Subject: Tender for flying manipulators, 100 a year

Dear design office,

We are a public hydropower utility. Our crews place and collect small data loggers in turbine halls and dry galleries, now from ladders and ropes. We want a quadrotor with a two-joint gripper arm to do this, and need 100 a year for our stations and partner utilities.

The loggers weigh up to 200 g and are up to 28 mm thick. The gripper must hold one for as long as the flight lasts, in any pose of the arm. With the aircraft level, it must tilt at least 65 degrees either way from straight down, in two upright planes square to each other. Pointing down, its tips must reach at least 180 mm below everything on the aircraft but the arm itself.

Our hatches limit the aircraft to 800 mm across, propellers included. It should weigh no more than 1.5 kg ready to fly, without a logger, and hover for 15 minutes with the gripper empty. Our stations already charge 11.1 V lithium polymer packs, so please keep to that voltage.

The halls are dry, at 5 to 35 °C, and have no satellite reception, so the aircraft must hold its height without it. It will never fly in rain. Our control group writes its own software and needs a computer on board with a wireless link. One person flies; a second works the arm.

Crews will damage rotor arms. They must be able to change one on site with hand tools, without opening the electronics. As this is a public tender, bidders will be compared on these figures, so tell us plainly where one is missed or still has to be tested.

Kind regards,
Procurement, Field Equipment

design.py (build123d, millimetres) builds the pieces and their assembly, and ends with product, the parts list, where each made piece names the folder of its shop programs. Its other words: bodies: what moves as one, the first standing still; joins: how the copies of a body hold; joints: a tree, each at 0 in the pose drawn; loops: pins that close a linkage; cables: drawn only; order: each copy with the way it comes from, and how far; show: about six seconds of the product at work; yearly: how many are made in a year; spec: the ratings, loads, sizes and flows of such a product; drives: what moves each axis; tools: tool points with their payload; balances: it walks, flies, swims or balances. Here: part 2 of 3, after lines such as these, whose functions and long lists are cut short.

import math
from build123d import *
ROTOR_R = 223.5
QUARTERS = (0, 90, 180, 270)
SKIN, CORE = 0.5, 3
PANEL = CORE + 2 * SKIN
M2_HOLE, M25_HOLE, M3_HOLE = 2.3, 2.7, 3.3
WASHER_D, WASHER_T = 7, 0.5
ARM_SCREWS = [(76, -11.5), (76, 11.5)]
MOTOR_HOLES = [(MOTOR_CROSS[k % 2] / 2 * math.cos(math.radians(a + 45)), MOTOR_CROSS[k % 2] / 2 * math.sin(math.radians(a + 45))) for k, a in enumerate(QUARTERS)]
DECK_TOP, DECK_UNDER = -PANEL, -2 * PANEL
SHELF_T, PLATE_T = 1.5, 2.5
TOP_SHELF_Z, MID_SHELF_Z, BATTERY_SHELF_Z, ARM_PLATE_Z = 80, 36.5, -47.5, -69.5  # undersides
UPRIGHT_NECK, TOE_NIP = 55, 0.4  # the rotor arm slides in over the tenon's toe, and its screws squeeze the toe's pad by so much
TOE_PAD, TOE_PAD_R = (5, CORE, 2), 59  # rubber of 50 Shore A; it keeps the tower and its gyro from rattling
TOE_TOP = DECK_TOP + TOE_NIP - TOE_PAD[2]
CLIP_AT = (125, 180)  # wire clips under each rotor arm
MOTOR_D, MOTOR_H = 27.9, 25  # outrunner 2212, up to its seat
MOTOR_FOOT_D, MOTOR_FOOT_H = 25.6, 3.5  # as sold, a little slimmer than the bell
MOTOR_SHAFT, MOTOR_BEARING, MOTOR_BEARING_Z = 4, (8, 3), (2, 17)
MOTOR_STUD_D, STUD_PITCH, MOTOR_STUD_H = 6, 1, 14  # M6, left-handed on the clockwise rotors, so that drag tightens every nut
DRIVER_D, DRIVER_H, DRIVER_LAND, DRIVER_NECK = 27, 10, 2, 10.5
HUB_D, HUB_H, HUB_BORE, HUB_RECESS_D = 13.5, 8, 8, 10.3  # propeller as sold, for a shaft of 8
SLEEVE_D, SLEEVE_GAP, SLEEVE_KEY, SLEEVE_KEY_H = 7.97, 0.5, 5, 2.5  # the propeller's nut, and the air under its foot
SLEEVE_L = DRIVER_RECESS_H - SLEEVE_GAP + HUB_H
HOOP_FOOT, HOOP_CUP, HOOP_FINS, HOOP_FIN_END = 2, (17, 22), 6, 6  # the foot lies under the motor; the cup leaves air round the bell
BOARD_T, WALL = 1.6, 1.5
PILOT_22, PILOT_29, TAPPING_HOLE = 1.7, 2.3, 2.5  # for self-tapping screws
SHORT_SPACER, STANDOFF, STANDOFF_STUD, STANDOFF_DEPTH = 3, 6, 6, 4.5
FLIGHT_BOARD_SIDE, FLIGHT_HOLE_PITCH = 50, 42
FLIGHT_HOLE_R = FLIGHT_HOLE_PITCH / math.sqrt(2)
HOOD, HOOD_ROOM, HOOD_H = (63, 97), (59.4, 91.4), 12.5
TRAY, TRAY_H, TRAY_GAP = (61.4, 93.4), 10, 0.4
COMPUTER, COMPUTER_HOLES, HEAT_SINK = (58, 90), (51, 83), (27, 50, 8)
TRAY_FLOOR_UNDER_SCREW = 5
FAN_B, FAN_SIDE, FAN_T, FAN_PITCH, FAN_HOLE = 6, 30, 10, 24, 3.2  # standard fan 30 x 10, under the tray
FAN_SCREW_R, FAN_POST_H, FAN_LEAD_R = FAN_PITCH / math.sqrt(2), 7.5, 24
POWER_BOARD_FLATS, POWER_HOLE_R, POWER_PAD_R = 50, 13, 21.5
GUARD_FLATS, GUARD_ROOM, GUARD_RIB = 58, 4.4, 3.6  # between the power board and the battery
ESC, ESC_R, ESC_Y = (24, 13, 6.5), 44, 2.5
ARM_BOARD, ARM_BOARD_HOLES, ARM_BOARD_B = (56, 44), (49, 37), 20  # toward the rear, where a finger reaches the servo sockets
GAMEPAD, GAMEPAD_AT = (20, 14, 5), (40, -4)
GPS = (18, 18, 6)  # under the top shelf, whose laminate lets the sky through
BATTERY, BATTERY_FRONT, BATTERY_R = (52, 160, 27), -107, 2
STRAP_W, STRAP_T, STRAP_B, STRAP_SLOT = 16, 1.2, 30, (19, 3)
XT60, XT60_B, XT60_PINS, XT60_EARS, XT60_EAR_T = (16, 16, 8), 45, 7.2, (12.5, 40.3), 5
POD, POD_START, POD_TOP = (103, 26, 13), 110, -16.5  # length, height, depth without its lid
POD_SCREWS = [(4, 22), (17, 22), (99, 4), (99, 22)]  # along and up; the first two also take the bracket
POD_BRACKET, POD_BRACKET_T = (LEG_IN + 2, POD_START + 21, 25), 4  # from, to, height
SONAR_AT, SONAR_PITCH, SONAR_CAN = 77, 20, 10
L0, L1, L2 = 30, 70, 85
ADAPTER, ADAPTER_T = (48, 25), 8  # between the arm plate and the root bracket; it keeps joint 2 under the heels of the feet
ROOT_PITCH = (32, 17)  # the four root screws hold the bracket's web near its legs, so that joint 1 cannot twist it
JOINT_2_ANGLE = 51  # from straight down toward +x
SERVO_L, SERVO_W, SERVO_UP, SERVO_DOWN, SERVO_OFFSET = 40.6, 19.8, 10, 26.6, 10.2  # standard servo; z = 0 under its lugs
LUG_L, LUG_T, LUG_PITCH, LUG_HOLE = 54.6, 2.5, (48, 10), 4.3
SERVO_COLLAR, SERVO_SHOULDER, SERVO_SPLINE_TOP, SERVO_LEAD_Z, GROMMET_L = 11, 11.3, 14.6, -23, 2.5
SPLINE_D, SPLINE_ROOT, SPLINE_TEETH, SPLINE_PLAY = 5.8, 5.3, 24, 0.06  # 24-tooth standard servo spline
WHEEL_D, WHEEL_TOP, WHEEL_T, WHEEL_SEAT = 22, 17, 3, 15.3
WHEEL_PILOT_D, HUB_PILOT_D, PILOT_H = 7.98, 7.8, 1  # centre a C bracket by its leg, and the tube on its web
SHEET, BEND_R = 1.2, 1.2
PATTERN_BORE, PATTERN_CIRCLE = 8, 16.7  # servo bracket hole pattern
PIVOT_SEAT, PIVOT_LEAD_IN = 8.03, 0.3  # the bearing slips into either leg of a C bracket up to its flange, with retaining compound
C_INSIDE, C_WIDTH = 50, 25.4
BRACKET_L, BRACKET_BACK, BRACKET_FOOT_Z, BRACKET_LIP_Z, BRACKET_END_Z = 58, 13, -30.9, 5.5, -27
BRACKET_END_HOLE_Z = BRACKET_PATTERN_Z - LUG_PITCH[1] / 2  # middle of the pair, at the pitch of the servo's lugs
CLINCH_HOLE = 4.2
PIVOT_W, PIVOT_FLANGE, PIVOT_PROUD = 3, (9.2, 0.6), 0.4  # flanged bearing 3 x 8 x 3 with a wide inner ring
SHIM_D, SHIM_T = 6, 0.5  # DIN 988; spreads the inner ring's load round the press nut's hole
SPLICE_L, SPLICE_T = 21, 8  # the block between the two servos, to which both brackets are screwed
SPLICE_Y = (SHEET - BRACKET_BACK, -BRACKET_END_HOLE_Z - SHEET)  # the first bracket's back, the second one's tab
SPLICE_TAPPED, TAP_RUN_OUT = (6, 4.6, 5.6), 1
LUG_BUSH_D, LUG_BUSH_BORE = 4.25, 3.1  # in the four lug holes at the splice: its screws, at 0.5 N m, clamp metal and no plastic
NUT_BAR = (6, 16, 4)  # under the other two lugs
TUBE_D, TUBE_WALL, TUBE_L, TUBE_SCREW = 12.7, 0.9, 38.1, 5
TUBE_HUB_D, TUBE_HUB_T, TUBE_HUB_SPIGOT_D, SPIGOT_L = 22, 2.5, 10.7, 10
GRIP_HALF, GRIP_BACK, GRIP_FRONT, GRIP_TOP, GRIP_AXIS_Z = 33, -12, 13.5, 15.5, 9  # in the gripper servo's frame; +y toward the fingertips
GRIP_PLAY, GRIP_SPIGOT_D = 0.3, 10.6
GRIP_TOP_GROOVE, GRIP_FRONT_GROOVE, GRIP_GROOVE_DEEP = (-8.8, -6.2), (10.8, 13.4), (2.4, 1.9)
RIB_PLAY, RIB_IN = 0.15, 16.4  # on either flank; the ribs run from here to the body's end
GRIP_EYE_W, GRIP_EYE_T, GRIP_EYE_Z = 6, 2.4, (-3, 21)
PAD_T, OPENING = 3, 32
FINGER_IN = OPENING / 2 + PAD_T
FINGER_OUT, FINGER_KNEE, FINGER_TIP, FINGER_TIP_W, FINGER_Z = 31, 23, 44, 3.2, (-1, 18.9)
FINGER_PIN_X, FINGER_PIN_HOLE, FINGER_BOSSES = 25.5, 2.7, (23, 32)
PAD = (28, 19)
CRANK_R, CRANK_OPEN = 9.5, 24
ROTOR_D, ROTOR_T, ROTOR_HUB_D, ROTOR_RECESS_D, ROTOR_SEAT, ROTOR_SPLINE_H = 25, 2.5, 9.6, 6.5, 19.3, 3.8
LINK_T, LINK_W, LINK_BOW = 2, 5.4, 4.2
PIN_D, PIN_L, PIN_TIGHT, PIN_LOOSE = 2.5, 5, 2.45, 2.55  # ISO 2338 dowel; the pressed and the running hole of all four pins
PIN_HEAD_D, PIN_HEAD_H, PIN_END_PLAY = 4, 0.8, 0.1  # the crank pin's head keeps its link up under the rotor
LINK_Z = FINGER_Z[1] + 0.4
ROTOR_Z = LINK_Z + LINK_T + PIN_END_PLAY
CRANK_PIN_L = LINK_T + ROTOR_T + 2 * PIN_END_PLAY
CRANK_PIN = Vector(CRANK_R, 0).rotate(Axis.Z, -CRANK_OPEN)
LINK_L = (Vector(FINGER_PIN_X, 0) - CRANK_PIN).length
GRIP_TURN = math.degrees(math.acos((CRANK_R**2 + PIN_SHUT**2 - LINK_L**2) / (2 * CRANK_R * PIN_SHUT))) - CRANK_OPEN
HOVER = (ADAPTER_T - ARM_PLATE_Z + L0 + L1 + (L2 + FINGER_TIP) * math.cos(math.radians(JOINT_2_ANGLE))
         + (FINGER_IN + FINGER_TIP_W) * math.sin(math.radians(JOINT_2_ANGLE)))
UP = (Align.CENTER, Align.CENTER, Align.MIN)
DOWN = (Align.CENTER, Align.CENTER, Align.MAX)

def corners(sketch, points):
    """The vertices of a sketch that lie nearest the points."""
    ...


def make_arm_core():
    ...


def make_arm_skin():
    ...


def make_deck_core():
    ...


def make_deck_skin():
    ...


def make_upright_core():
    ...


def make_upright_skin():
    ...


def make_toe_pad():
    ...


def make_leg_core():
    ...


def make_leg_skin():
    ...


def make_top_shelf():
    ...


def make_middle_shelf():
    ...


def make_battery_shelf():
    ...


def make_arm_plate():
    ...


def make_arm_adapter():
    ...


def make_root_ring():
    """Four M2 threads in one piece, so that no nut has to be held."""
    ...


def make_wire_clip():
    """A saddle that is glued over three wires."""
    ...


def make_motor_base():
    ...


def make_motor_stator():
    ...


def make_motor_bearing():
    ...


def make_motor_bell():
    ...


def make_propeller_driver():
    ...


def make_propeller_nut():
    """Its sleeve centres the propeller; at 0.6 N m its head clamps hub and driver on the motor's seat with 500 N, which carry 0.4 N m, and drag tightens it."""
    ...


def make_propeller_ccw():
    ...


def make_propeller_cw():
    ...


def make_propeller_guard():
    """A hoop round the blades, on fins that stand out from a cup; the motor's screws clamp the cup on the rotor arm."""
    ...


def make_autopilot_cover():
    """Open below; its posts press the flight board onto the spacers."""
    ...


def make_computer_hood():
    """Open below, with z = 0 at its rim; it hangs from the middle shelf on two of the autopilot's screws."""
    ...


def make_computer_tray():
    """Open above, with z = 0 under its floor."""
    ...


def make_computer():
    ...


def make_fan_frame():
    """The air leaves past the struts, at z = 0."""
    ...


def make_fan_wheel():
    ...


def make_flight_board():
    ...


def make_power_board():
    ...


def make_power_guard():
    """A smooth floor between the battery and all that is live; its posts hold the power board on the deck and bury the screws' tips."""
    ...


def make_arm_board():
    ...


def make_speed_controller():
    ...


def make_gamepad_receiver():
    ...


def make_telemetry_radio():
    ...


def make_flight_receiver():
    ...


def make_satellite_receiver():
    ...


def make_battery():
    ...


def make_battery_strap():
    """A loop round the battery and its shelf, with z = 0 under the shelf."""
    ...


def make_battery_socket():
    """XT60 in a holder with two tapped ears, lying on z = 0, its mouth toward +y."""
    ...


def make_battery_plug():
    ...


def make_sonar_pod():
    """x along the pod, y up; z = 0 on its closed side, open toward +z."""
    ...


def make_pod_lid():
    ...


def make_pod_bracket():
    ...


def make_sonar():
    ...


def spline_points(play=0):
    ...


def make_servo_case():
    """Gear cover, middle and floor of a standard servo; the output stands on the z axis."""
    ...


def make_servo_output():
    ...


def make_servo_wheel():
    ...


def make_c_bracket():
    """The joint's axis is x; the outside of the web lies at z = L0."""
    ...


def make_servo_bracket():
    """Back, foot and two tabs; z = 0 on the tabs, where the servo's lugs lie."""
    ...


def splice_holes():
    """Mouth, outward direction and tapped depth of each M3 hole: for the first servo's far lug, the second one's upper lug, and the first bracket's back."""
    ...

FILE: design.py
def make_splice_block():
    """x = 0 lies under the first bracket's tab, z = 0 midway between the two joints."""
    with BuildPart() as splice:
        with BuildSketch() as outline:
            with Locations((-SPLICE_L, SPLICE_Y[0])):
                Rectangle(SPLICE_L, SPLICE_Y[1] - SPLICE_Y[0], align=Align.MIN)
            chamfer(outline.vertices(), BEND_R)  # clears the bracket's bend
        extrude(amount=SPLICE_T / 2, both=True)
        for mouth, outward, depth in splice_holes():
            with Locations(Plane(mouth, z_dir=outward)):
                Cylinder(1.5, depth, align=DOWN, mode=Mode.SUBTRACT)
                Cylinder(1.25, depth + TAP_RUN_OUT, align=DOWN, mode=Mode.SUBTRACT)
    return splice.part


def make_nut_bar():
    with BuildPart() as bar:
        with BuildSketch():
            RectangleRounded(*NUT_BAR[:2], 1)
        extrude(amount=NUT_BAR[2])
        with GridLocations(0, LUG_PITCH[1], 1, 2):
            Hole(1.5)
    return bar.part


def make_lug_bush():
    return ring(LUG_BUSH_BORE, LUG_BUSH_D, LUG_T)


def make_pivot_inner_ring():
    with BuildPart() as ring:
        with Locations((0, 0, -PIVOT_PROUD)):
            Cylinder(2.3, PIVOT_W + 2 * PIVOT_PROUD, align=UP)
        Hole(1.5)
    return ring.part


def make_pivot_outer_ring():
    with BuildPart() as ring:
        Cylinder(PATTERN_BORE / 2, PIVOT_W, align=UP)
        Cylinder(PIVOT_FLANGE[0] / 2, PIVOT_FLANGE[1], align=UP)
        Hole(2.33)
    return ring.part


def make_tube():
    with BuildPart() as tube:
        Cylinder(TUBE_D / 2, TUBE_L, align=UP)
        Hole(TUBE_D / 2 - TUBE_WALL)
        with BuildSketch(Plane.YZ):  # through the far wall only
            with Locations((0, TUBE_SCREW), (0, TUBE_L - TUBE_SCREW)):
                Circle(M3_HOLE / 2)
        extrude(amount=TUBE_D, mode=Mode.SUBTRACT)
    return tube.part


def make_tube_hub():
    with BuildPart() as hub:
        Cylinder(TUBE_HUB_D / 2, TUBE_HUB_T, align=UP)
        Cylinder(TUBE_HUB_SPIGOT_D / 2, TUBE_HUB_T + SPIGOT_L, align=UP)
        chamfer(hub.edges().group_by(Axis.Z)[-1], 0.5)
        Cylinder(HUB_PILOT_D / 2, PILOT_H, align=DOWN)
        chamfer(hub.edges().group_by(Axis.Z)[0], PIVOT_LEAD_IN)
        with PolarLocations(PATTERN_CIRCLE / 2, 4):
            Hole(1)
        with Locations(Plane.YZ * Pos(0, TUBE_HUB_T + TUBE_SCREW)):
            Hole(1.5)
    return hub.part


def make_gripper_body():
    """In the frame of its servo, whose gear cover enters from below."""
    collar = GRIP_BACK - (L2 + GRIP_BACK - L0 - TUBE_HUB_T - TUBE_L)
    roof = SERVO_COLLAR + GRIP_PLAY
    with BuildPart() as body:
        with Locations((0, GRIP_BACK, LUG_T)):
            Box(2 * GRIP_HALF, GRIP_FRONT - GRIP_BACK, GRIP_TOP - LUG_T, align=(Align.CENTER, Align.MIN, Align.MIN))
        with BuildSketch(Plane.XZ.offset(-GRIP_BACK - GRIP_EYE_T / 2)):  # a strip with two eyes at each end of the back
            with Locations(*[(s * (GRIP_HALF - GRIP_EYE_W / 2), sum(GRIP_EYE_Z) / 2) for s in (-1, 1)]):
                SlotCenterToCenter(GRIP_EYE_Z[1] - GRIP_EYE_Z[0], GRIP_EYE_W, rotation=90)
                with GridLocations(0, GRIP_EYE_Z[1] - GRIP_EYE_Z[0], 1, 2):
                    Circle(M25_HOLE / 2, mode=Mode.SUBTRACT)
        extrude(amount=GRIP_EYE_T)
        with Locations(Plane.XZ * Pos(0, GRIP_AXIS_Z, -GRIP_BACK)):  # collar and spigot for the tube
            Cylinder(TUBE_D / 2, GRIP_BACK - collar, align=UP)
            Cylinder(GRIP_SPIGOT_D / 2, GRIP_BACK - collar + SPIGOT_L, align=UP)
        chamfer(body.edges().group_by(Axis.Y)[0], 0.8)
        with Locations((0, collar - TUBE_SCREW, 0)):
            Hole(PILOT_29 / 2)
        with Locations((-SERVO_OFFSET, 0, LUG_T)):
            Box(SERVO_L + 2 * GRIP_PLAY, SERVO_W + 2 * GRIP_PLAY, roof - LUG_T, align=UP, mode=Mode.SUBTRACT)
        with Locations((24.5, 0, LUG_T)):  # lightening pocket
            Box(13, SERVO_W, roof - LUG_T, align=UP, mode=Mode.SUBTRACT)
        Hole(ROTOR_HUB_D / 2 + 0.4)
        with Locations(*[(LUG_PITCH[0] / 2 - SERVO_OFFSET, s * LUG_PITCH[1] / 2, LUG_T) for s in (-1, 1)]):
            Cylinder(PILOT_29 / 2, 9, align=UP, mode=Mode.SUBTRACT)
        with BuildSketch(Plane.YZ):  # the fingers' two grooves
            with Locations((sum(GRIP_TOP_GROOVE) / 2, GRIP_TOP)):
                Rectangle(GRIP_TOP_GROOVE[1] - GRIP_TOP_GROOVE[0], 2 * GRIP_GROOVE_DEEP[0])
            with Locations((GRIP_FRONT, sum(GRIP_FRONT_GROOVE) / 2)):
                Rectangle(2 * GRIP_GROOVE_DEEP[1], GRIP_FRONT_GROOVE[1] - GRIP_FRONT_GROOVE[0])
        extrude(amount=GRIP_HALF, both=True, mode=Mode.SUBTRACT)
        with Locations(Plane.XZ * Pos(0, GRIP_AXIS_Z - 1.5, -GRIP_FRONT)):  # hole in the palm
            Cylinder(1.8, 8, mode=Mode.SUBTRACT)
    return body.part


def make_finger_left():
    """The finger on the gripper's +x side, drawn open."""
    root, tab = GRIP_FRONT + GRIP_PLAY, GRIP_TOP + GRIP_PLAY
    low, high = FINGER_Z
    with BuildPart() as finger:
        with BuildSketch(Plane.XY.offset(low)):
            Polygon((FINGER_IN, root), (FINGER_OUT, root), (FINGER_OUT, FINGER_KNEE), (FINGER_IN + FINGER_TIP_W, FINGER_TIP), (FINGER_IN, FINGER_TIP), align=None)
        extrude(amount=high - low)
        with Locations((FINGER_IN + 2, root + 2.5, low + 2)):  # hollow from outside
            Box(FINGER_OUT, FINGER_TIP - root - 5.5, high - low - 4, align=Align.MIN, mode=Mode.SUBTRACT)
        for y, height in zip(FINGER_BOSSES, (7, 6)):
            with Locations(Plane.YZ * Pos(y, (low + high) / 2, FINGER_IN)):
                Cylinder(3, height, align=UP)
                with Locations((0, 0, height)):
                    Hole(PILOT_29 / 2, height - 1.5)
        with BuildSketch(Plane.XY.offset(tab)) as tongue:  # the tab that the link pulls
            back, waist = GRIP_TOP_GROOVE[0] + RIB_PLAY, FINGER_IN + 2.5  # the waist passes the rotor's hub
            ends = [(FINGER_IN - 1.5, back), (FINGER_OUT, back)]
            Polygon((FINGER_IN, root), (FINGER_IN, 7), (waist, 4.5), (waist, -2.5), (FINGER_IN - 1.5, GRIP_TOP_GROOVE[1]), *ends, (FINGER_OUT, root), align=None)
            fillet(corners(tongue, ends), 1)
            with Locations((FINGER_PIN_X, 0)):
                Circle(FINGER_PIN_HOLE / 2, mode=Mode.SUBTRACT)
        extrude(amount=high - tab)
        with BuildSketch(Plane.YZ.offset(RIB_IN)):  # two ribs that run in the body's grooves
            with Locations((sum(GRIP_TOP_GROOVE) / 2, tab)):
                Rectangle(GRIP_TOP_GROOVE[1] - GRIP_TOP_GROOVE[0] - 2 * RIB_PLAY, GRIP_GROOVE_DEEP[0], align=(Align.CENTER, Align.MAX))
            with Locations((root, sum(GRIP_FRONT_GROOVE) / 2)):
                Rectangle(GRIP_GROOVE_DEEP[1], GRIP_FRONT_GROOVE[1] - GRIP_FRONT_GROOVE[0] - 2 * RIB_PLAY, align=(Align.MAX, Align.CENTER))
        extrude(amount=GRIP_HALF - RIB_IN)
        chamfer(finger.faces().filter_by(Axis.X).group_by(Axis.X)[0].edges(), 0.3)
    return finger.part


def make_finger_right():
    left = make_finger_left()
    with BuildPart() as finger:
        add(left)
        mirror(about=Plane.YZ, mode=Mode.REPLACE)
    return finger.part


def make_finger_pad():
    with BuildPart() as pad:
        with BuildSketch():
            RectangleRounded(*PAD, 0.8)
        extrude(amount=PAD_T)
    return pad.part


def make_gripper_rotor():
    """z = 0 on the servo's shoulder."""
    top = ROTOR_Z + ROTOR_T - SERVO_SHOULDER
    with BuildPart() as rotor:
        Cylinder(ROTOR_HUB_D / 2, top, align=UP)
        chamfer(rotor.edges().group_by(Axis.Z)[0], 0.4)
        with Locations((0, 0, top)):
            Cylinder(ROTOR_D / 2, ROTOR_T, align=DOWN)
            CounterBoreHole(M3_HOLE / 2, ROTOR_RECESS_D / 2, top - ROTOR_SEAT + SERVO_SHOULDER)
        with PolarLocations(CRANK_R, 2):
            Hole(PIN_LOOSE / 2)
        with BuildSketch():
            Polygon(*spline_points(SPLINE_PLAY), align=None)
        extrude(amount=ROTOR_SPLINE_H, mode=Mode.SUBTRACT)
    return rotor.part


def make_gripper_link():
    """Bowed, to pass the rotor's hub; the crank pin is pressed in at the origin."""
    with BuildPart() as link:
        with BuildSketch():
            SlotArc(Edge.make_three_point_arc((0, 0), (LINK_L / 2, -LINK_BOW), (LINK_L, 0)), LINK_W)
        extrude(amount=LINK_T, dir=(0, 0, 1))
        with Locations((0, 0), (LINK_L, 0)):
            Hole(PIN_TIGHT / 2)
    return link.part


def make_crank_pin():
    with BuildPart() as pin:
        Cylinder(PIN_D / 2, CRANK_PIN_L, align=UP)
        chamfer(pin.edges().group_by(Axis.Z)[0], 0.2)
        with Locations((0, 0, CRANK_PIN_L)):
            Cylinder(PIN_HEAD_D / 2, PIN_HEAD_H, align=UP)
    return pin.part


# ================================================================ standard parts
def screw(d, length, head_d, head_h, socket):
    """A button or pan head screw; socket: across the flats of its key, or 0 for a cross recess."""
    with BuildPart() as piece:
        with BuildSketch(Plane.XZ):
            with BuildLine():
                Polyline((head_d / 4, head_h), (0, head_h), (0, -length), (0.38 * d, -length), (d / 2, 0.12 * d - length), (d / 2, 0), (head_d / 2, 0), (head_d / 2, 0.25 * head_h))
                RadiusArc((head_d / 2, 0.25 * head_h), (head_d / 4, head_h), -0.45 * head_d)
            make_face()
        revolve(axis=Axis.Z)
        with BuildSketch(Plane.XY.offset(head_h)):
            if socket:
                RegularPolygon(socket / 2, 6, major_radius=False)
            else:
                for turn in (0, 90):
                    Rectangle(0.45 * head_d, 0.12 * head_d, rotation=turn)
        extrude(amount=-0.6 * head_h, mode=Mode.SUBTRACT)
    return piece.part


def with_washer(plain, outside=WASHER_D):
    """A screw with its captive washer; z = 0 under the washer."""
    with BuildPart() as piece:
        Cylinder(outside / 2, WASHER_T, align=UP)
        with Locations((0, 0, WASHER_T)):
            add(plain)
    return piece.part


def nut(d, flats, height, collar=0, flange=0):
    with BuildPart() as piece:
        with BuildSketch():
            RegularPolygon(flats / 2, 6, major_radius=False)
        extrude(amount=height)
        if collar:
            Cylinder(0.47 * flats, height + collar, align=UP)
        if flange:
            Cylinder(flange / 2, WASHER_T, align=UP)
        Hole(d / 2)
    return piece.part


def make_standoff():
    """z = 0 where the board lies; the stud stands above it."""
    with BuildPart() as piece:
        with BuildSketch():
            RegularPolygon(2.5, 6, major_radius=False)
        extrude(amount=-STANDOFF)
        Cylinder(1.25, STANDOFF_STUD, align=UP)
        with Locations((0, 0, -STANDOFF)):
            Cylinder(1.25, STANDOFF_DEPTH, align=UP, mode=Mode.SUBTRACT)
    return piece.part


def ring(bore, outside, height):
    with BuildPart() as piece:
        Cylinder(outside / 2, height, align=UP)
        Hole(bore / 2)
    return piece.part


def make_dowel():
    with BuildPart() as pin:
        Cylinder(PIN_D / 2, PIN_L, align=UP)
        chamfer(pin.edges().filter_by(GeomType.CIRCLE), 0.25)
    return pin.part


def make_clinch_nut():
    with BuildPart() as piece:
        Cylinder(3.15, 1.5, align=UP)
        Cylinder(CLINCH_HOLE / 2, 0.9, align=DOWN)
        Hole(1.5)
    return piece.part


# ================================================================ frames
def frame(origin, z, x):
    return Plane(origin, x_dir=x, z_dir=z).location


def grid(pitch_x, pitch_y):
    return [(s * pitch_x / 2, t * pitch_y / 2) for s in (-1, 1) for t in (-1, 1)]


FLIP = Rot(180, 0, 0)
BODY = Pos(0, 0, HOVER)
DIAG = BODY * Rot(0, 0, -45)  # x is "a", y is "b"
SPOKES = [BODY * Rot(0, 0, turn) for turn in QUARTERS]
STANDING = [spoke * frame((0, PANEL / 2, 0), (0, -1, 0), (1, 0, 0)) for spoke in SPOKES]
MOTORS = [spoke * Pos(ROTOR_R, 0, HOOP_FOOT) for spoke in SPOKES]
DRIVERS = [motor * Pos(0, 0, MOTOR_H) * Rot(0, 0, 90) for motor in MOTORS]
HUBS = [driver * Pos(0, 0, DRIVER_H) for driver in DRIVERS]
AUTOPILOT = BODY * Pos(0, 0, MID_SHELF_Z + SHELF_T)
COMPUTER_Z = MID_SHELF_Z - HOOD_H
FAN = DIAG * Pos(0, FAN_B, COMPUTER_Z - TRAY_H) * Rot(0, 0, 45) * FLIP
POWER_Z = DECK_UNDER - BOARD_T  # the side with the parts, which looks down
ARM_BOARD_Z = ARM_PLATE_Z + PLATE_T + STANDOFF
ARM_BOARD_AT = DIAG * Pos(0, ARM_BOARD_B, 0)
SOCKET = DIAG * Pos(0, XT60_B, DECK_UNDER) * Rot(0, 180, 0)
POD_AT = BODY * frame((-PANEL / 2 - POD_BRACKET_T - SHELF_T - POD[2], POD_START, POD_TOP - POD[1]), (1, 0, 0), (0, 1, 0))

JOINT_1 = BODY * Pos(0, 0, ARM_PLATE_Z - ADAPTER_T - L0)
LUGS_FROM_MIDDLE = C_INSIDE / 2 - WHEEL_TOP
SERVO_1 = JOINT_1 * frame((LUGS_FROM_MIDDLE, 0, 0), (1, 0, 0), (0, 0, 1))
SERVO_2 = JOINT_1 * frame((LUGS_FROM_MIDDLE + LUG_T + SHEET - BRACKET_BACK, -BRACKET_END_HOLE_Z, -L1), (0, 1, 0), (0, 0, -1))
BRACKETS = [SERVO_1 * Pos(-SERVO_OFFSET, 0, 0) * Rot(0, 0, 180), SERVO_2 * Pos(-SERVO_OFFSET, 0, 0)]
WHEELS = [SERVO_1, SERVO_2 * Rot(0, 0, -JOINT_2_ANGLE)]
CEES = [wheel * frame((0, 0, -LUGS_FROM_MIDDLE), (1, 0, 0), (0, 0, 1)) for wheel in WHEELS]  # z runs out through the web, x toward the wheel
PIVOTS = [servo * Pos(0, 0, BRACKET_FOOT_Z - SHIM_T - PIVOT_PROUD - PIVOT_W) for servo in (SERVO_1, SERVO_2)]
SPLICE = JOINT_1 * Pos(LUGS_FROM_MIDDLE - SHEET, 0, -L1 / 2)
GRIPPER = CEES[1] * frame((GRIP_AXIS_Z, 0, L2), (-1, 0, 0), (0, -1, 0))
CRANK = GRIPPER * Rot(0, 0, -CRANK_OPEN)
SIDES = [GRIPPER, GRIPPER * Rot(0, 0, 180)]
LINK_SLANT = math.degrees(math.asin(-CRANK_PIN.Y / LINK_L))
LINKS = [side * Pos(CRANK_PIN.X, CRANK_PIN.Y, LINK_Z) * Rot(0, 0, LINK_SLANT) for side in SIDES]
LUGS = [(x - SERVO_OFFSET, y) for x, y in grid(*LUG_PITCH)]  # the far pair, then the near pair
PATTERN = [Rot(0, 0, turn) * Pos(PATTERN_CIRCLE / 2, 0, 0) for turn in QUARTERS]
LEAD_CLIPS = [SERVO_1 * frame((-16.5, -SERVO_W / 2, -10), (0, -1, 0), (0, 0, 1)), GRIPPER * frame((-4.5, -SERVO_W / 2, -12), (0, -1, 0), (0, 0, 1)),
              SERVO_2 * frame((-27, -BRACKET_BACK, -3.5), (0, -1, 0), (1, 0, 0)), GRIPPER * frame((-2, L0 - L2, -11), (0, 1, 0), (0, 0, 1))]

if __name__ == "__main__":
    arm_core, arm_skin, deck_core, deck_skin = make_arm_core(), make_arm_skin(), make_deck_core(), make_deck_skin()
    upright_core, upright_skin, leg_core, leg_skin = make_upright_core(), make_upright_skin(), make_leg_core(), make_leg_skin()
    motor_base, stator, motor_bearing, bell = make_motor_base(), make_motor_stator(), make_motor_bearing(), make_motor_bell()
    driver, ccw, cw, sleeve, guard = make_propeller_driver(), make_propeller_ccw(), make_propeller_cw(), make_propeller_nut(), make_propeller_guard()
    esc, clip, crank_pin, toe_pad = make_speed_controller(), make_wire_clip(), make_crank_pin(), make_toe_pad()
    servo_case, servo_output, wheel = make_servo_case(), make_servo_output(), make_servo_wheel()
    c_bracket, servo_bracket, inner_ring, outer_ring = make_c_bracket(), make_servo_bracket(), make_pivot_inner_ring(), make_pivot_outer_ring()
    link, pad, strap, dowel, clinch_nut = make_gripper_link(), make_finger_pad(), make_battery_strap(), make_dowel(), make_clinch_nut()
    m3x6, m3x8, m3x10, m3x14 = (screw(3, length, 5.7, 1.65, 2) for length in (6, 8, 10, 14))
    m2x4, m2x14 = (screw(2, length, 4, 1.6, 0) for length in (4, 14))
    m25x6, m25x8 = (screw(2.5, length, 4.7, 1.4, 1.5) for length in (6, 8))
    st22x9, st22x13, st29x9, st29x16 = screw(2.2, 9.5, 4.2, 1.8, 0), screw(2.2, 13, 4.2, 1.8, 0), screw(2.9, 9.5, 5.5, 2.4, 0), screw(2.9, 16, 5.5, 2.4, 0)
    washer_m3x8, washer_m3x10, washer_m3x14, washer_st29x9 = with_washer(m3x8), with_washer(m3x10), with_washer(m3x14), with_washer(st29x9, 6)
    nut_m25, lock_nut, standoff, nut_bar = nut(2.5, 5, 2), nut(3, 5.5, 2.9, 1.6, WASHER_D), make_standoff(), make_nut_bar()
    shim, short_spacer, lug_bush = ring(3, SHIM_D, SHIM_T), ring(2.7, 5, SHORT_SPACER), make_lug_bush()
    skins = (0, SKIN + CORE)
    power_holes = [DIAG * Rot(0, 0, turn) * Pos(POWER_HOLE_R, 0, 0) for turn in QUARTERS]
    socket_holes = [DIAG * Pos(s * XT60_EARS[0], XT60_EARS[1], 0) for s in (-1, 1)]
    arm_board_holes = [ARM_BOARD_AT * Pos(a, b, 0) for a, b in grid(*ARM_BOARD_HOLES)]
    flight_holes = [AUTOPILOT * Pos(x, y, 0) for x, y in grid(FLIGHT_HOLE_PITCH, FLIGHT_HOLE_PITCH)]

    assembly = Compound(children=[
        BODY * Pos(0, 0, DECK_UNDER + SKIN) * deck_core,  # Deck core-1
        *[BODY * Pos(0, 0, DECK_UNDER + z) * deck_skin for z in skins],  # Deck skin
        *[spoke * Pos(0, 0, SKIN - PANEL) * arm_core for spoke in SPOKES],  # Arm core
        *[spoke * Pos(0, 0, z - PANEL) * arm_skin for spoke in SPOKES for z in skins],  # Arm skin
        *[place * Pos(0, 0, SKIN) * upright_core for place in STANDING],  # Upright core
        *[place * Pos(0, 0, z) * upright_skin for place in STANDING for z in skins],  # Upright skin
        *[spoke * Pos(TOE_PAD_R, 0, TOE_TOP) * toe_pad for spoke in SPOKES],  # Toe pad
        *[place * Pos(0, 0, SKIN) * leg_core for place in STANDING],  # Leg core
        *[place * Pos(0, 0, z) * leg_skin for place in STANDING for z in skins],  # Leg skin
        DIAG * Pos(0, 0, TOP_SHELF_Z) * make_top_shelf(),  # Top shelf-1
        DIAG * Pos(0, 0, MID_SHELF_Z) * make_middle_shelf(),  # Middle shelf-1
        DIAG * Pos(0, 0, BATTERY_SHELF_Z) * make_battery_shelf(),  # Battery shelf-1
        DIAG * Pos(0, 0, ARM_PLATE_Z) * make_arm_plate(),  # Arm plate-1
        *[spoke * Pos(x, y, 0) * washer_m3x14 for spoke in SPOKES for x, y in ARM_SCREWS],  # Arm screw
        *[spoke * Pos(x, y, DECK_UNDER) * FLIP * lock_nut for spoke in SPOKES for x, y in ARM_SCREWS],  # Arm nut
        *[spoke * Pos(x, 0, -PANEL) * FLIP * clip for spoke in SPOKES for x in CLIP_AT],  # Wire clip
        *[place * clip for place in LEAD_CLIPS],  # Wire clip

        *[motor * Pos(0, 0, -HOOP_FOOT) * guard for motor in MOTORS],  # Propeller guard
        *[motor * motor_base for motor in MOTORS],  # Motor base
        *[motor * stator for motor in MOTORS],  # Motor stator
        *[motor * Pos(0, 0, z) * motor_bearing for motor in MOTORS for z in MOTOR_BEARING_Z],  # Motor bearing
        *[motor * Rot(0, 0, 90) * bell for motor in MOTORS[0::2]],  # Motor bell
        *[motor * Rot(0, 0, 90) * bell for motor in MOTORS[1::2]],  # Left-hand bell
        *[motor * Pos(x, y, -HOOP_FOOT - PANEL) * FLIP * washer_m3x10 for motor in MOTORS for x, y in MOTOR_HOLES],  # Motor screw
        *[place * driver for place in DRIVERS],  # Propeller driver
        *[hub * ccw for hub in HUBS[0::2]],  # Propeller CCW
        *[hub * cw for hub in HUBS[1::2]],  # Propeller CW
        *[hub * Pos(0, 0, HUB_H - SLEEVE_L) * sleeve for hub in HUBS[0::2]],  # Propeller nut
        *[hub * Pos(0, 0, HUB_H - SLEEVE_L) * sleeve for hub in HUBS[1::2]],  # Left-hand nut
        *[spoke * Pos(ESC_R, ESC_Y, DECK_UNDER) * FLIP * esc for spoke in SPOKES],  # Speed controller

        DIAG * Pos(0, 0, POWER_Z + BOARD_T) * Rot(0, 180, 0) * make_power_board(),  # Power board-1
        DIAG * Pos(0, 0, POWER_Z - GUARD_ROOM - WALL) * make_power_guard(),  # Power guard-1
        SOCKET * make_battery_socket(),  # Battery socket-1
        SOCKET * make_battery_plug(),  # Battery plug-1
        DIAG * Pos(0, BATTERY_FRONT, BATTERY_SHELF_Z + SHELF_T) * make_battery(),  # Battery-1
        *[DIAG * Pos(0, b, BATTERY_SHELF_Z) * strap for b in (-STRAP_B, STRAP_B)],  # Battery strap
        ARM_BOARD_AT * Pos(0, 0, ARM_BOARD_Z) * make_arm_board(),  # Arm board-1
        DIAG * Pos(*GAMEPAD_AT, ARM_PLATE_Z + PLATE_T) * Rot(0, 0, 90) * make_gamepad_receiver(),  # Gamepad receiver-1
        *[hole * Pos(0, 0, DECK_TOP) * m25x8 for hole in socket_holes],  # Socket screw
        *[hole * Pos(0, 0, ARM_PLATE_Z) * FLIP * m25x6 for hole in arm_board_holes],  # Board screw
        *[hole * Pos(0, 0, ARM_BOARD_Z) * standoff for hole in arm_board_holes],  # Standoff
        *[hole * Pos(0, 0, ARM_BOARD_Z + BOARD_T) * nut_m25 for hole in arm_board_holes],  # Board nut
        *[hole * short_spacer for hole in flight_holes],  # Short spacer
        AUTOPILOT * Pos(0, 0, SHORT_SPACER) * make_flight_board(),  # Flight board-1

        AUTOPILOT * make_autopilot_cover(),  # Autopilot cover-1
        DIAG * Pos(0, 0, COMPUTER_Z) * make_computer_hood(),  # Computer hood-1
        DIAG * Pos(0, 0, COMPUTER_Z) * make_computer(),  # Computer-1
        DIAG * Pos(0, 0, COMPUTER_Z - TRAY_H) * make_computer_tray(),  # Computer tray-1
        FAN * make_fan_frame(),  # Fan frame-1
        FAN * make_fan_wheel(),  # Fan wheel-1
        *[DIAG * Pos(s * FAN_SCREW_R, FAN_B, COMPUTER_Z - TRAY_H - FAN_T) * FLIP * st29x16 for s in (-1, 1)],  # Fan screw
        *[DIAG * Pos(s * FLIGHT_HOLE_R, 0, MID_SHELF_Z) * FLIP * st22x13 for s in (-1, 1)],  # Long case screw
        *[DIAG * Pos(0, s * FLIGHT_HOLE_R, MID_SHELF_Z - WALL) * FLIP * st22x13 for s in (-1, 1)],  # Long case screw
        *[DIAG * Pos(a, b, COMPUTER_Z - TRAY_FLOOR_UNDER_SCREW) * FLIP * st22x13 for a, b in grid(*COMPUTER_HOLES)],  # Long case screw
        *[POD_AT * Pos(x, y, POD[2] + SHELF_T + POD_BRACKET_T) * st22x13 for x, y in POD_SCREWS[:2]],  # Long case screw
        *[hole * Pos(0, 0, DECK_TOP) * st22x9 for hole in power_holes],  # Short case screw
        *[POD_AT * Pos(x, y, POD[2] + SHELF_T) * st22x9 for x, y in POD_SCREWS[2:]],  # Short case screw
        POD_AT * make_sonar_pod(),  # Sonar pod-1
        POD_AT * Pos(0, 0, POD[2]) * make_pod_lid(),  # Pod lid-1
        POD_AT * Pos(0, 0, POD[2] + SHELF_T) * make_pod_bracket(),  # Pod bracket-1
        POD_AT * frame((SONAR_AT, WALL, (POD[2] + WALL) / 2), (0, 1, 0), (1, 0, 0)) * make_sonar(),  # Sonar-1
        POD_AT * Pos(80, 18, WALL) * make_telemetry_radio(),  # Telemetry radio-1
        POD_AT * Pos(36, 6.5, WALL) * make_flight_receiver(),  # Flight receiver-1
        BODY * Pos(0, 0, TOP_SHELF_Z - GPS[2]) * make_satellite_receiver(),  # Satellite receiver-1

        BODY * Pos(0, 0, ARM_PLATE_Z - ADAPTER_T) * make_arm_adapter(),  # Arm adapter-1
        *[place * c_bracket for place in CEES],  # C bracket
        *[CEES[0] * Pos(x, y, L0 - SHEET) * FLIP * m2x14 for x, y in grid(*ROOT_PITCH)],  # Root screw
        CEES[0] * Pos(0, 0, L0 + ADAPTER_T + PLATE_T) * make_root_ring(),  # Root ring-1
        *[place * servo_bracket for place in BRACKETS],  # Servo bracket
        *[place * servo_case for place in (SERVO_1, SERVO_2, GRIPPER)],  # Digital servo case
        *[place * servo_output for place in (*WHEELS, CRANK)],  # Digital servo output
        *[place * wheel for place in WHEELS],  # Servo wheel
        *[place * Pos(0, 0, WHEEL_SEAT) * m3x6 for place in WHEELS],  # Spline screw
        CRANK * Pos(0, 0, ROTOR_SEAT) * m3x10,  # Rotor screw-1
        *[place * hole * Pos(0, 0, WHEEL_TOP + SHEET) * m2x4 for place in WHEELS for hole in PATTERN],  # Wheel screw
        SPLICE * make_splice_block(),  # Splice block-1
        *[SPLICE * Plane(mouth, z_dir=outward).offset(SHEET).location * m3x6 for mouth, outward, _ in splice_holes()[4:]],  # Block screw
        *[servo * Pos(x, y, 0) * lug_bush for servo in (SERVO_1, SERVO_2) for x, y in LUGS[:2]],  # Lug bush
        *[SERVO_1 * Pos(x, y, LUG_T + SHEET) * m3x10 for x, y in LUGS[:2]],  # Splice screw
        *[SERVO_1 * Pos(x, y, LUG_T) * washer_m3x8 for x, y in LUGS[2:]],  # Lug screw
        *[SERVO_2 * Pos(x, y, LUG_T) * washer_m3x8 for x, y in LUGS],  # Lug screw
        *[servo * Pos(LUGS[2][0], 0, -SHEET) * FLIP * nut_bar for servo in (SERVO_1, SERVO_2)],  # Nut bar
        *[servo * Pos(0, 0, BRACKET_FOOT_Z - SHIM_T) * shim for servo in (SERVO_1, SERVO_2)],  # Pivot shim
        *[servo * Pos(0, 0, BRACKET_FOOT_Z + SHEET) * clinch_nut for servo in (SERVO_1, SERVO_2)],  # Pivot nut
        *[place * inner_ring for place in PIVOTS],  # Pivot bearing inner ring
        *[place * outer_ring for place in PIVOTS],  # Pivot bearing outer ring
        *[place * Pos(0, 0, -PIVOT_PROUD) * FLIP * m3x8 for place in PIVOTS],  # Pivot screw
        CEES[1] * Pos(0, 0, L0) * make_tube_hub(),  # Tube hub-1
        *[CEES[1] * hole * Pos(0, 0, L0 - SHEET) * FLIP * m2x4 for hole in PATTERN],  # Hub screw
        CEES[1] * Pos(0, 0, L0 + TUBE_HUB_T) * make_tube(),  # Tube-1
        CEES[1] * frame((TUBE_D / 2, 0, L0 + TUBE_HUB_T + TUBE_SCREW), (1, 0, 0), (0, 0, 1)) * m3x8,  # Tube screw-1
        CEES[1] * frame((TUBE_D / 2, 0, L0 + TUBE_HUB_T + TUBE_L - TUBE_SCREW), (1, 0, 0), (0, 0, 1)) * st29x9,  # Gripper screw-1
        *[GRIPPER * Pos(x, y, 0) * FLIP * washer_st29x9 for x, y in LUGS[2:]],  # Gripper lug screw
        GRIPPER * make_gripper_body(),  # Gripper body-1
        GRIPPER * make_finger_left(),  # Finger left-1
        GRIPPER * make_finger_right(),  # Finger right-1
        *[GRIPPER * frame((s * FINGER_IN, FINGER_TIP - PAD[0] / 2, sum(FINGER_Z) / 2), (-s, 0, 0), (0, 1, 0)) * pad for s in (1, -1)],  # Finger pad
        CRANK * Pos(0, 0, SERVO_SHOULDER) * make_gripper_rotor(),  # Gripper rotor-1
        *[place * link for place in LINKS],  # Gripper link
        *[place * crank_pin for place in LINKS],  # Crank pin
        *[place * Pos(LINK_L, 0, LINK_T - PIN_L) * dowel for place in LINKS],  # Link pin
    ])


# ================================================================ product
def copies(name, *numbers):
    return [f"{name}-{k}" for k in numbers]


def point(place, x=0, y=0, z=0):
    return [round(v, 3) for v in (place * Pos(x, y, z)).position]


def toward(place, x=0, y=0, z=0):
    return [round(v, 5) for v in ((place * Pos(x, y, z)).position - place.position).normalized()]


def way(body, place, bend, *points):
    """A cable's run on one body: straight from point to point, with each corner rounded."""
    ends = [(place * Pos(*p)).position for p in points]
    legs = [(b - a).normalized() for a, b in zip(ends, ends[1:])]
    run = [(ends[0], legs[0])]
    for corner, before, after in zip(ends[1:], legs, legs[1:]):
        back = bend * math.tan(math.radians(before.get_angle(after)) / 2)
        run += [(corner - before * back, before), (corner + after * back, after)]
    run.append((ends[-1], legs[-1]))
    return [[body, [round(v, 3) for v in p], [round(v, 4) for v in d]] for p, d in run]


def cable(d, colour, *runs):
    return {"d": d, "finish": f"{colour} plastic", "through": [p for run in runs for p in run]}


def put(names, place=BODY, direction=(0, 0, 1), travel=25):
    return {"put": [names] if isinstance(names, str) else names, "from": toward(place, *direction), "travel": travel}


def over_pilot(name, along, out):
    """A fork goes on beside its place, and is then shifted along the joint's axis on to the wheel's pilot."""
    return {"put": [name], "path": [[round((PILOT_H + 0.3) * v, 3) for v in along], [round(45 * v, 3) for v in out]]}


def panel(name, k, place, direction):
    """The steps that bond one sandwich panel."""
    return [{"put": [f"{name} skin-{2 * k - 1}"]}, put(f"{name} core-{k}", place, direction, 10), put(f"{name} skin-{2 * k}", place, direction, 10)]


def made(folder, material, finish, **more):
    return {"folder": folder, "material": material, "finish": finish, **more}


def tapped(d, pitch, start, end):
    return {"male": False, "d": d, "pitch": pitch, "from": list(start), "to": list(end)}


def stud(d, pitch, start, end):
    return {**tapped(d, pitch, (0, 0, start), (0, 0, end)), "male": True}


def unit(name, material, finish, grams, **more):
    return {"bought": name, "material": material, "finish": finish, "grams": grams, **more}


BELOW, FOUR = (0, 0, -1), (1, 2, 3, 4)
CARBON, TAN, VIOLET, GREY, OLIVE, SILVER = "#3c3c3e plastic", "beech", "#8484c8 paint", "#737878 plastic", "#665e4a plastic", "#c3c6d6 anodised"
MOTOR = "brushless outrunner motor 2212, 920 KV, shaft 6, 11.1 V 160 W, in CW and CCW pairs"
DIGITAL_SERVO = "hobby servo standard 60 g, digital, metal gears, 2.1 N m, 180 deg, 6 V 2.5 A, with programmable current limit and potentiometer"
PIVOT = "flanged ball bearing MF83ZZ 3 x 8 x 3, wide inner ring"
COOLER = "axial fan 30 x 30 x 10, 5 V 0.7 W, 7 m3/h"
BLACK = {"finish": "blackened steel"}
OUTPUT_THREAD = [tapped(3, 0.5, (0, 0, SERVO_SPLINE_TOP), (0, 0, SERVO_SPLINE_TOP - 7))]
STUD_THREAD = [stud(MOTOR_STUD_D, STUD_PITCH, MOTOR_H, MOTOR_H + MOTOR_STUD_H)]

pieces = {
    **{f"{name} core": made(f"{name.lower()}_core", "plywood", TAN) for name in ("Deck", "Arm", "Upright", "Leg")},
    **{f"{name} skin": made(f"{name.lower()}_skin", "phenolic laminate", CARBON) for name in ("Deck", "Upright", "Leg")},
    "Arm skin": made("arm_skin", "aluminium 6061-T6", "#3c3c3e anodised"),
    **{name: made(name.lower().replace(" ", "_"), "phenolic laminate", CARBON)
       for name in ("Top shelf", "Middle shelf", "Battery shelf", "Arm plate", "Arm adapter", "Pod lid", "Pod bracket")},
    "Toe pad": made("toe_pad", "rubber EPDM", "black rubber"),
    "Wire clip": made("wire_clip", "PA12", "black plastic"),
    "Propeller driver": made("propeller_driver", "aluminium 6061-T6", "#3a3e3a anodised"),
    "Propeller guard": made("propeller_guard", "PA12", "black plastic"),
    **{name: made(folder, "stainless steel 303", "stainless steel", threads=[tapped(MOTOR_STUD_D, STUD_PITCH, (0, 0, 0), (0, 0, SLEEVE_L - SLEEVE_KEY_H))])
       for name, folder in (("Propeller nut", "propeller_nut"), ("Left-hand nut", "left_hand_nut"))},
    "Power board": made("power_board", "FR4", "black plastic"),
    "Flight board": made("flight_board", "FR4", "green plastic"),
    "Arm board": made("arm_board", "FR4", "black plastic"),
    "Power guard": made("power_guard", "PA12", "black plastic"),
    "Autopilot cover": made("autopilot_cover", "PA12", VIOLET),
    "Computer hood": made("computer_hood", "PA12", VIOLET),
    "Computer tray": made("computer_tray", "PA12", VIOLET),
    "Sonar pod": made("sonar_pod", "PA12", "#4a4c4c paint"),
    "C bracket": made("c_bracket", "aluminium 5052-H32", SILVER),
    "Servo bracket": made("servo_bracket", "aluminium 5052-H32", SILVER),
    "Splice block": made("splice_block", "aluminium 6061-T6", "black anodised"),
    "Nut bar": made("nut_bar", "aluminium 6061-T6", SILVER),
    "Root ring": made("root_ring", "aluminium 6061-T6", SILVER),
    "Lug bush": made("lug_bush", "brass C360", "brass"),
    "Tube hub": made("tube_hub", "aluminium 6061-T6", SILVER),
    "Tube": made("tube", "aluminium 6061-T6", SILVER),
    "Gripper body": made("gripper_body", "PA12", GREY),
    "Finger left": made("finger_left", "PA12", GREY),
    "Finger right": made("finger_right", "PA12", GREY),
    "Finger pad": made("finger_pad", "rubber EPDM", "#9496a8 rubber"),
    "Gripper rotor": made("gripper_rotor", "aluminium 6061-T6", "#737878 anodised"),
    "Gripper link": made("gripper_link", "aluminium 5052-H32", "#737878 anodised"),
    "Crank pin": made("crank_pin", "stainless steel 303", "stainless steel"),

    "Motor base": unit(MOTOR, "aluminium 7075", "#555553 anodised", 7, threads=[tapped(3, 0.5, (x, y, 0), (x, y, MOTOR_FOOT_H)) for x, y in MOTOR_HOLES]),
    "Motor stator": unit(MOTOR, "copper on silicon steel", "copper", 22),
    "Motor bearing": unit(MOTOR, "steel", "steel", 0.6),
    **{name: unit(MOTOR, "aluminium and steel", "#555553 anodised", 23, threads=STUD_THREAD) for name in ("Motor bell", "Left-hand bell")},
    **{f"Propeller {hand}": unit(f"propeller 10 x 4.7 inch, {hand}, bore 8, moulded and balanced", "pa6, glass-filled", "#08b408 plastic", 11) for hand in ("CCW", "CW")},
    "Speed controller": unit("brushless speed controller 20 A, 11.1 V, with governor and current limit, bullet sockets, in shrink sleeve", "FR4", "black plastic", 9),
    "Battery": unit("lithium polymer flight battery 3S 11.1 V 6.2 Ah, 25C 155 A, with balance lead", "pouch cells", "#4e504e plastic", 430),
    "Battery strap": unit("hook-and-loop battery strap 16 x 220", "fabric", "black fabric", 3, flexible=True),
    "Battery socket": unit("XT60 connector, 60 A, socket in a two-screw holder, and plug", "PA6", "yellow plastic", 5,
                           threads=[tapped(2.5, 0.45, *[(s * XT60_EARS[0], XT60_EARS[1] - XT60_B, z) for z in (0, XT60_EAR_T)]) for s in (-1, 1)]),
    "Battery plug": unit("XT60 connector, 60 A, socket in a two-screw holder, and plug", "PA6", "yellow plastic", 4),
    "Computer": unit("single-board computer 1.6 GHz, 1 GB, wireless card, heat sink, input 7 to 15 V, 7 W", "FR4", "green paint", 90),
    "Fan frame": unit(COOLER, "pbt, glass-filled", "black plastic", 5.2),
    "Fan wheel": unit(COOLER, "pbt, glass-filled, on a steel ring magnet", "dark grey plastic", 3.6),
    "Gamepad receiver": unit("gamepad receiver 2.4 GHz, 5 V", "ABS", "black plastic", 4),
    "Telemetry radio": unit("telemetry radio module 868 MHz, 3.3 V", "FR4", "blue plastic", 3),
    "Flight receiver": unit("radio control receiver 2.4 GHz, 3.3 V", "FR4", "black plastic", 2),
    "Satellite receiver": unit("GPS receiver module with patch antenna, 3.3 V", "FR4", "beige plastic", 6),
    "Sonar": unit("ultrasonic range sensor 40 kHz, 5 V", "FR4", "aluminium", 6),
    "Digital servo case": unit(DIGITAL_SERVO, "pa6, glass-filled", OLIVE, 56),
    "Digital servo output": unit(DIGITAL_SERVO, "steel", "steel", 2, threads=OUTPUT_THREAD),
    "Servo wheel": unit("servo wheel 22, 24-tooth spline, pilot 8, four M2 on 16.7", "aluminium 6061", "#8f92a3 anodised", 3,
                        threads=[tapped(2, 0.4, point(hole, z=WHEEL_TOP), point(hole, z=WHEEL_TOP - WHEEL_T)) for hole in PATTERN]),
    "Pivot bearing inner ring": unit(PIVOT, "steel", "steel", 0.25),
    "Pivot bearing outer ring": unit(PIVOT, "steel", "steel", 0.5),
    "Short spacer": unit("round spacer M2.5 x 3, bore 2.7, outside 5, nylon", "PA6", "black plastic", 0.05),
    "Standoff": unit("male-female hexagon standoff M2.5 x 6 + 6, 5 across flats, brass", "brass", "brass", 1.15,
                     threads=[stud(2.5, 0.45, 0, STANDOFF_STUD), tapped(2.5, 0.45, (0, 0, -STANDOFF), (0, 0, STANDOFF_DEPTH - STANDOFF))]),
    "Pivot shim": unit("shim ring 3 x 6 x 0.5, steel, DIN 988", "steel", "steel", 0.08),
    # the arm nuts lock themselves; all other machine screws go in with medium thread lock
    **{name: unit(f"button head screw M3 x {length} with captive washer, ISO 10644", "steel", finish, grams, threads=[stud(3, 0.5, 0, WASHER_T - length)])
       for name, length, finish, grams in (("Arm screw", 14, BLACK["finish"], 1), ("Motor screw", 10, BLACK["finish"], 0.8), ("Lug screw", 8, "zinc steel", 0.7))},
    "Gripper lug screw": unit("tapping screw 2.9 x 9.5 with captive washer of 6", "steel", "zinc steel", 0.8, threads=[stud(2.9, -1.1, 0, WASHER_T - 9.5)]),
    "Arm nut": unit("flange nut M3 with nylon insert", "steel", BLACK["finish"], 0.55, threads=[tapped(3, 0.5, (0, 0, 0), (0, 0, 4.5))]),
    **{name: {"bought": size, **BLACK} for name, size in {
        "Socket screw": "ISO7380 M2.5x8", "Board screw": "ISO7380 M2.5x6", "Board nut": "ISO4032 M2.5",
        "Long case screw": "TAPPING 2.2x13", "Short case screw": "TAPPING 2.2x9.5", "Fan screw": "TAPPING 2.9x16"}.items()},
    "Block screw": {"bought": "ISO7380 M3x6", "finish": "zinc steel"},
    **{name: {"bought": size} for name, size in {
        "Rotor screw": "ISO7380 M3x10", "Root screw": "ISO7045 M2x14", "Spline screw": "ISO7380 M3x6", "Wheel screw": "ISO7045 M2x4", "Splice screw": "ISO7380 M3x10",
        "Pivot nut": "CLINCH M3", "Pivot screw": "ISO7380 M3x8", "Hub screw": "ISO7045 M2x4", "Tube screw": "ISO7380 M3x8", "Gripper screw": "TAPPING 2.9x9.5",
        "Link pin": "ISO2338 2.5x5"}.items()},
}

PROPELLERS, BELLS, NUTS = ([f"{name}-{k}" for k in (1, 2) for name in pair]
                           for pair in (("Propeller CCW", "Propeller CW"), ("Motor bell", "Left-hand bell"), ("Propeller nut", "Left-hand nut")))
bodies = {
    "airframe": ["Deck core-1"],
    **{f"rotor {k}": [BELLS[k - 1], f"Propeller driver-{k}", PROPELLERS[k - 1], NUTS[k - 1]] for k in FOUR},
    "link 1": [*copies("Digital servo case", 1, 2), "Splice block-1", *copies("Wire clip", 9, 11), *copies("Lug bush", *FOUR), *copies("Lug screw", *range(1, 7)),
               *[f"{name}-{k}" for name in ("Servo bracket", "Block screw", "Splice screw", "Nut bar", "Pivot nut", "Pivot shim", "Pivot bearing inner ring", "Pivot screw") for k in (1, 2)]],
    "link 2": ["C bracket-2", "Digital servo output-2", "Servo wheel-2", "Spline screw-2", *copies("Wheel screw", 5, 6, 7, 8), "Pivot bearing outer ring-2", "Tube hub-1",
               *copies("Hub screw", *FOUR), "Tube-1", "Tube screw-1", "Gripper screw-1", *copies("Gripper lug screw", 1, 2), "Gripper body-1", "Digital servo case-3", *copies("Wire clip", 10, 12)],
    "gripper rotor": ["Gripper rotor-1", "Digital servo output-3", "Rotor screw-1"],
    "left link": ["Gripper link-1", "Link pin-1", "Crank pin-1"],
    "right link": ["Gripper link-2", "Link pin-2", "Crank pin-2"],
    "left finger": ["Finger left-1", "Finger pad-1"],
    "right finger": ["Finger right-1", "Finger pad-2"],
}

joins = [
    *[[f"Deck skin-{k}", "Deck core-1", "glue"] for k in (1, 2)],
    *[[f"{name} skin-{2 * k - side}", f"{name} core-{k}", "glue"] for name in ("Arm", "Upright", "Leg") for k in FOUR for side in (0, 1)],
    *[[f"Upright skin-{k}", other, "glue"] for k in range(1, 9) for other in ("Middle shelf-1", "Top shelf-1")],
    *[[f"Toe pad-{k}", f"Upright core-{k}", "glue"] for k in FOUR],
    *[[f"Leg skin-{k}", other, "glue"] for k in range(1, 9) for other in ("Deck core-1", "Battery shelf-1", "Arm plate-1")],
    *[[f"Short spacer-{k}", "Middle shelf-1", "glue"] for k in FOUR], ["Root ring-1", "Arm plate-1", "glue"],
    *[[f"Wire clip-{2 * k - side}", f"Arm skin-{2 * k - 1}", "glue"] for k in FOUR for side in (0, 1)],
    *[[f"Speed controller-{k}", "Deck skin-1", "glue"] for k in FOUR], ["Gamepad receiver-1", "Arm plate-1", "glue"],
    *[[name, "Sonar pod-1", "glue"] for name in ("Sonar-1", "Telemetry radio-1", "Flight receiver-1")], ["Satellite receiver-1", "Top shelf-1", "glue"],
    *[[f"Battery strap-{k}", other, "tie"] for k in (1, 2) for other in ("Battery-1", "Battery shelf-1")],
    ["Pod bracket-1", "Leg skin-3", "glue"],
    ["Wire clip-9", "Digital servo case-1", "glue"], ["Wire clip-10", "Digital servo case-3", "glue"], ["Wire clip-11", "Servo bracket-2", "glue"], ["Wire clip-12", "C bracket-2", "glue"],
    ["Finger pad-1", "Finger left-1", "glue"], ["Finger pad-2", "Finger right-1", "glue"],
    *[[f"Pivot bearing outer ring-{k}", f"C bracket-{k}", "glue"] for k in (1, 2)],
    *[[f"{a}-{k}", f"{b}-{k}", "press"] for a, b in (("Pivot nut", "Servo bracket"), ("Link pin", "Gripper link"), ("Crank pin", "Gripper link")) for k in (1, 2)],
]

GRIP_AXIS = toward(GRIPPER, z=1)
joints = [
    *[{"name": f"rotor {k}", "type": "hinge", "on": "airframe", "moves": f"rotor {k}", "at": point(MOTORS[k - 1], z=MOTOR_H / 2), "axis": [0, 0, 1 if k % 2 else -1]} for k in FOUR],
    # the servo turns 180 degrees; two of the feet stand in the plane that joint 1 swings in, and the controller keeps the arm clear of them
    {"name": "joint 1", "type": "hinge", "on": "airframe", "moves": "link 1", "at": point(JOINT_1), "axis": [1, 0, 0], "range": [-82, 75]},
    {"name": "joint 2", "type": "hinge", "on": "link 1", "moves": "link 2", "at": point(CEES[1]), "axis": [0, -1, 0], "range": [-90 - JOINT_2_ANGLE, 90 - JOINT_2_ANGLE]},
    {"name": "gripper", "type": "hinge", "on": "link 2", "moves": "gripper rotor", "at": point(GRIPPER, z=SERVO_SHOULDER), "axis": toward(GRIPPER, z=-1), "range": [0, round(GRIP_TURN)]},
    *[{"name": f"{side} link", "type": "hinge", "on": "gripper rotor", "moves": f"{side} link", "at": point(place, z=LINK_T + ROTOR_T / 2), "axis": GRIP_AXIS} for side, place in zip(("left", "right"), LINKS)],
    *[{"name": f"{side} finger", "type": "slide", "on": "link 2", "moves": f"{side} finger", "at": point(GRIPPER, s * FINGER_PIN_X, sum(GRIP_TOP_GROOVE) / 2, GRIP_TOP),
       "axis": toward(GRIPPER, x=-s), "range": [0, OPENING / 2]} for side, s in (("left", 1), ("right", -1))],
]

order = [
    *panel("Deck", 1, BODY, (0, 0, 1)),
    # board, socket and speed controllers are soldered into one harness on the bench, and laid under the deck together
    put(["Power board-1", "Battery socket-1", "Battery plug-1", *copies("Speed controller", *FOUR)], direction=BELOW), put("Power guard-1", direction=BELOW),
    put(copies("Short case screw", *FOUR) + copies("Socket screw", 1, 2)),
    # with the rotor arms drawn back 6 the tower lifts off, and a straight driver reaches every screw of the power board, the computer and the autopilot;
    # the autopilot is then lifted off its spacers, turned an eighth and slid out between the uprights
    *[{"group": f"upright {k}", "steps": [*panel("Upright", k, STANDING[k - 1], (0, 0, 1)), put(f"Toe pad-{k}", SPOKES[k - 1], (1, 0, 0), 15)]} for k in FOUR],
    {"group": "roof", "steps": [{"put": ["Top shelf-1"]}, put("Satellite receiver-1", direction=BELOW)]},
    {"group": "tray", "steps": [{"put": ["Computer tray-1"]}, put(["Fan frame-1", "Fan wheel-1"], direction=BELOW), put(copies("Fan screw", 1, 2), direction=BELOW)]},
    {"group": "tower", "steps": [
        {"put": ["Middle shelf-1"]}, put(copies("Short spacer", *FOUR)), put("Flight board-1"), put("Autopilot cover-1"),
        *[put(f"@upright {k}", direction=BELOW, travel=70) for k in FOUR], put("@roof", travel=35), put(copies("Long case screw", 1, 2), direction=BELOW, travel=60),
        put("Computer hood-1", direction=BELOW, travel=50), put(copies("Long case screw", 3, 4), direction=BELOW, travel=60), put("Computer-1", direction=BELOW, travel=45),
        put("@tray", direction=BELOW, travel=40), put(copies("Long case screw", 5, 6, 7, 8), direction=BELOW, travel=45)]},
    put("@tower"),
    *[step for k in FOUR for step in (
        {"group": f"rotor arm {k}", "steps": [
            *panel("Arm", k, BODY, (0, 0, 1)),
            put(f"Propeller guard-{k}"),
            put([f"Motor base-{k}", f"Motor stator-{k}", *copies("Motor bearing", 2 * k - 1, 2 * k), BELLS[k - 1]]),
            put(copies("Motor screw", *range(4 * k - 3, 4 * k + 1)), direction=BELOW), put(copies("Wire clip", 2 * k - 1, 2 * k), direction=BELOW)]},
        {"put": [f"@rotor arm {k}"], "path": [[0, 0, TOE_NIP], [50 * v for v in toward(SPOKES[k - 1], x=1)]]})],
    put(copies("Arm screw", *range(1, 9)), travel=120), put(copies("Arm nut", *range(1, 9)), direction=BELOW),

    {"group": "left finger", "steps": [{"put": ["Finger left-1"]}, put("Finger pad-1", GRIPPER, (-1, 0, 0), 10)]},
    {"group": "right finger", "steps": [{"put": ["Finger right-1"]}, put("Finger pad-2", GRIPPER, (1, 0, 0), 10)]},
    *[{"group": f"link {k}", "steps": [{"put": [f"Gripper link-{k}"]}, put(f"Link pin-{k}", GRIPPER, travel=10)]} for k in (1, 2)],
    {"group": "crank", "steps": [
        {"put": ["Gripper rotor-1"]}, put("@link 1", GRIPPER, BELOW), put("@link 2", GRIPPER, BELOW), put(copies("Crank pin", 1, 2), GRIPPER, travel=10)]},
    {"group": "gripper", "steps": [
        {"put": ["Gripper body-1"]}, put(["Digital servo case-3", "Digital servo output-3"], GRIPPER, BELOW),
        put(copies("Gripper lug screw", 1, 2), GRIPPER, BELOW, 40), put("@left finger", GRIPPER, (1, 0, 0)), put("@right finger", GRIPPER, (-1, 0, 0)),
        put("@crank", GRIPPER), put("Rotor screw-1", GRIPPER), put("Wire clip-10", LEAD_CLIPS[1], travel=10)]},
    {"group": "forearm", "steps": [
        {"put": ["C bracket-2"]}, put("Tube hub-1", CEES[1]), put(copies("Hub screw", *FOUR), CEES[1], BELOW, 50), put("Tube-1", CEES[1]), put("Tube screw-1", CEES[1], (1, 0, 0)),
        put("Wire clip-12", CEES[1]), put("@gripper", CEES[1]), put("Gripper screw-1", CEES[1], (1, 0, 0), 45)]},
    {"group": "second bracket", "steps": [{"put": ["Servo bracket-2"]}, put("Pivot nut-2", SERVO_2, travel=45)]},
    # each servo, the gripper's too, is centred, and its current limit set, before it goes in
    {"group": "upper arm", "steps": [
        {"put": ["Servo bracket-1"]}, put("Pivot nut-1", SERVO_1, travel=45), put("Splice block-1", SPLICE, (0, 1, 0), 30), put(copies("Block screw", 1, 2), SPLICE, (0, -1, 0)),
        put(["Digital servo case-1", "Digital servo output-1"], SERVO_1, (0, -1, 0), 30), put("Nut bar-1", SERVO_1, (0, -1, 0)), put(copies("Lug screw", 1, 2), SERVO_1),
        put(copies("Lug bush", 1, 2), SERVO_1), put("@second bracket", SERVO_1, (-1, 0, 0)), put(copies("Splice screw", 1, 2), SERVO_1),
        put(["Digital servo case-2", "Digital servo output-2"], SERVO_2, (0, 1, 0), 40), put(copies("Lug bush", 3, 4), SERVO_2), put("Nut bar-2", SERVO_2, (0, 1, 0), 40),
        put(copies("Lug screw", 3, 4, 5, 6), SERVO_2),
        put("Servo wheel-1", SERVO_1), put("Spline screw-1", SERVO_1), put("Servo wheel-2", SERVO_2), put("Spline screw-2", SERVO_2), put("Wire clip-9", LEAD_CLIPS[0], travel=10),
        put("Wire clip-11", LEAD_CLIPS[2], travel=10),
        over_pilot("@forearm", toward(SERVO_2, z=1), toward(CEES[1], z=1)), put(copies("Wheel screw", 5, 6, 7, 8), SERVO_2), put("Pivot shim-2", SERVO_2, BELOW),
        put(["Pivot bearing inner ring-2", "Pivot bearing outer ring-2"], SERVO_2, BELOW), put("Pivot screw-2", SERVO_2, BELOW)]},
    *[{"group": f"leg {k}", "steps": panel("Leg", k, STANDING[k - 1], (0, 0, 1))} for k in FOUR],
    # with its four screws out, the arm board slides out to the rear on its standoffs
    {"group": "arm board", "steps": [{"put": ["Arm board-1"]}, put(copies("Standoff", *FOUR), direction=BELOW), put(copies("Board nut", *FOUR))]},
    {"group": "undercarriage", "steps": [
        {"put": ["Arm plate-1"]}, put("Root ring-1"), put("Arm adapter-1", direction=BELOW), put("C bracket-1", direction=BELOW), put(copies("Root screw", *FOUR), direction=BELOW, travel=55),
        put("Gamepad receiver-1"), over_pilot("@upper arm", toward(SERVO_1, z=-1), BELOW), put(copies("Wheel screw", *FOUR), SERVO_1), put("Pivot shim-1", SERVO_1, BELOW),
        put(["Pivot bearing inner ring-1", "Pivot bearing outer ring-1"], SERVO_1, BELOW), put("Pivot screw-1", SERVO_1, BELOW),
        *[put(f"@leg {k}", direction=BELOW, travel=68) for k in FOUR], put("Battery shelf-1", travel=45),
        put("@arm board", DIAG, (0, 1, 0), 70), put(copies("Board screw", *FOUR), direction=BELOW, travel=55)]},
    put("@undercarriage", direction=BELOW),
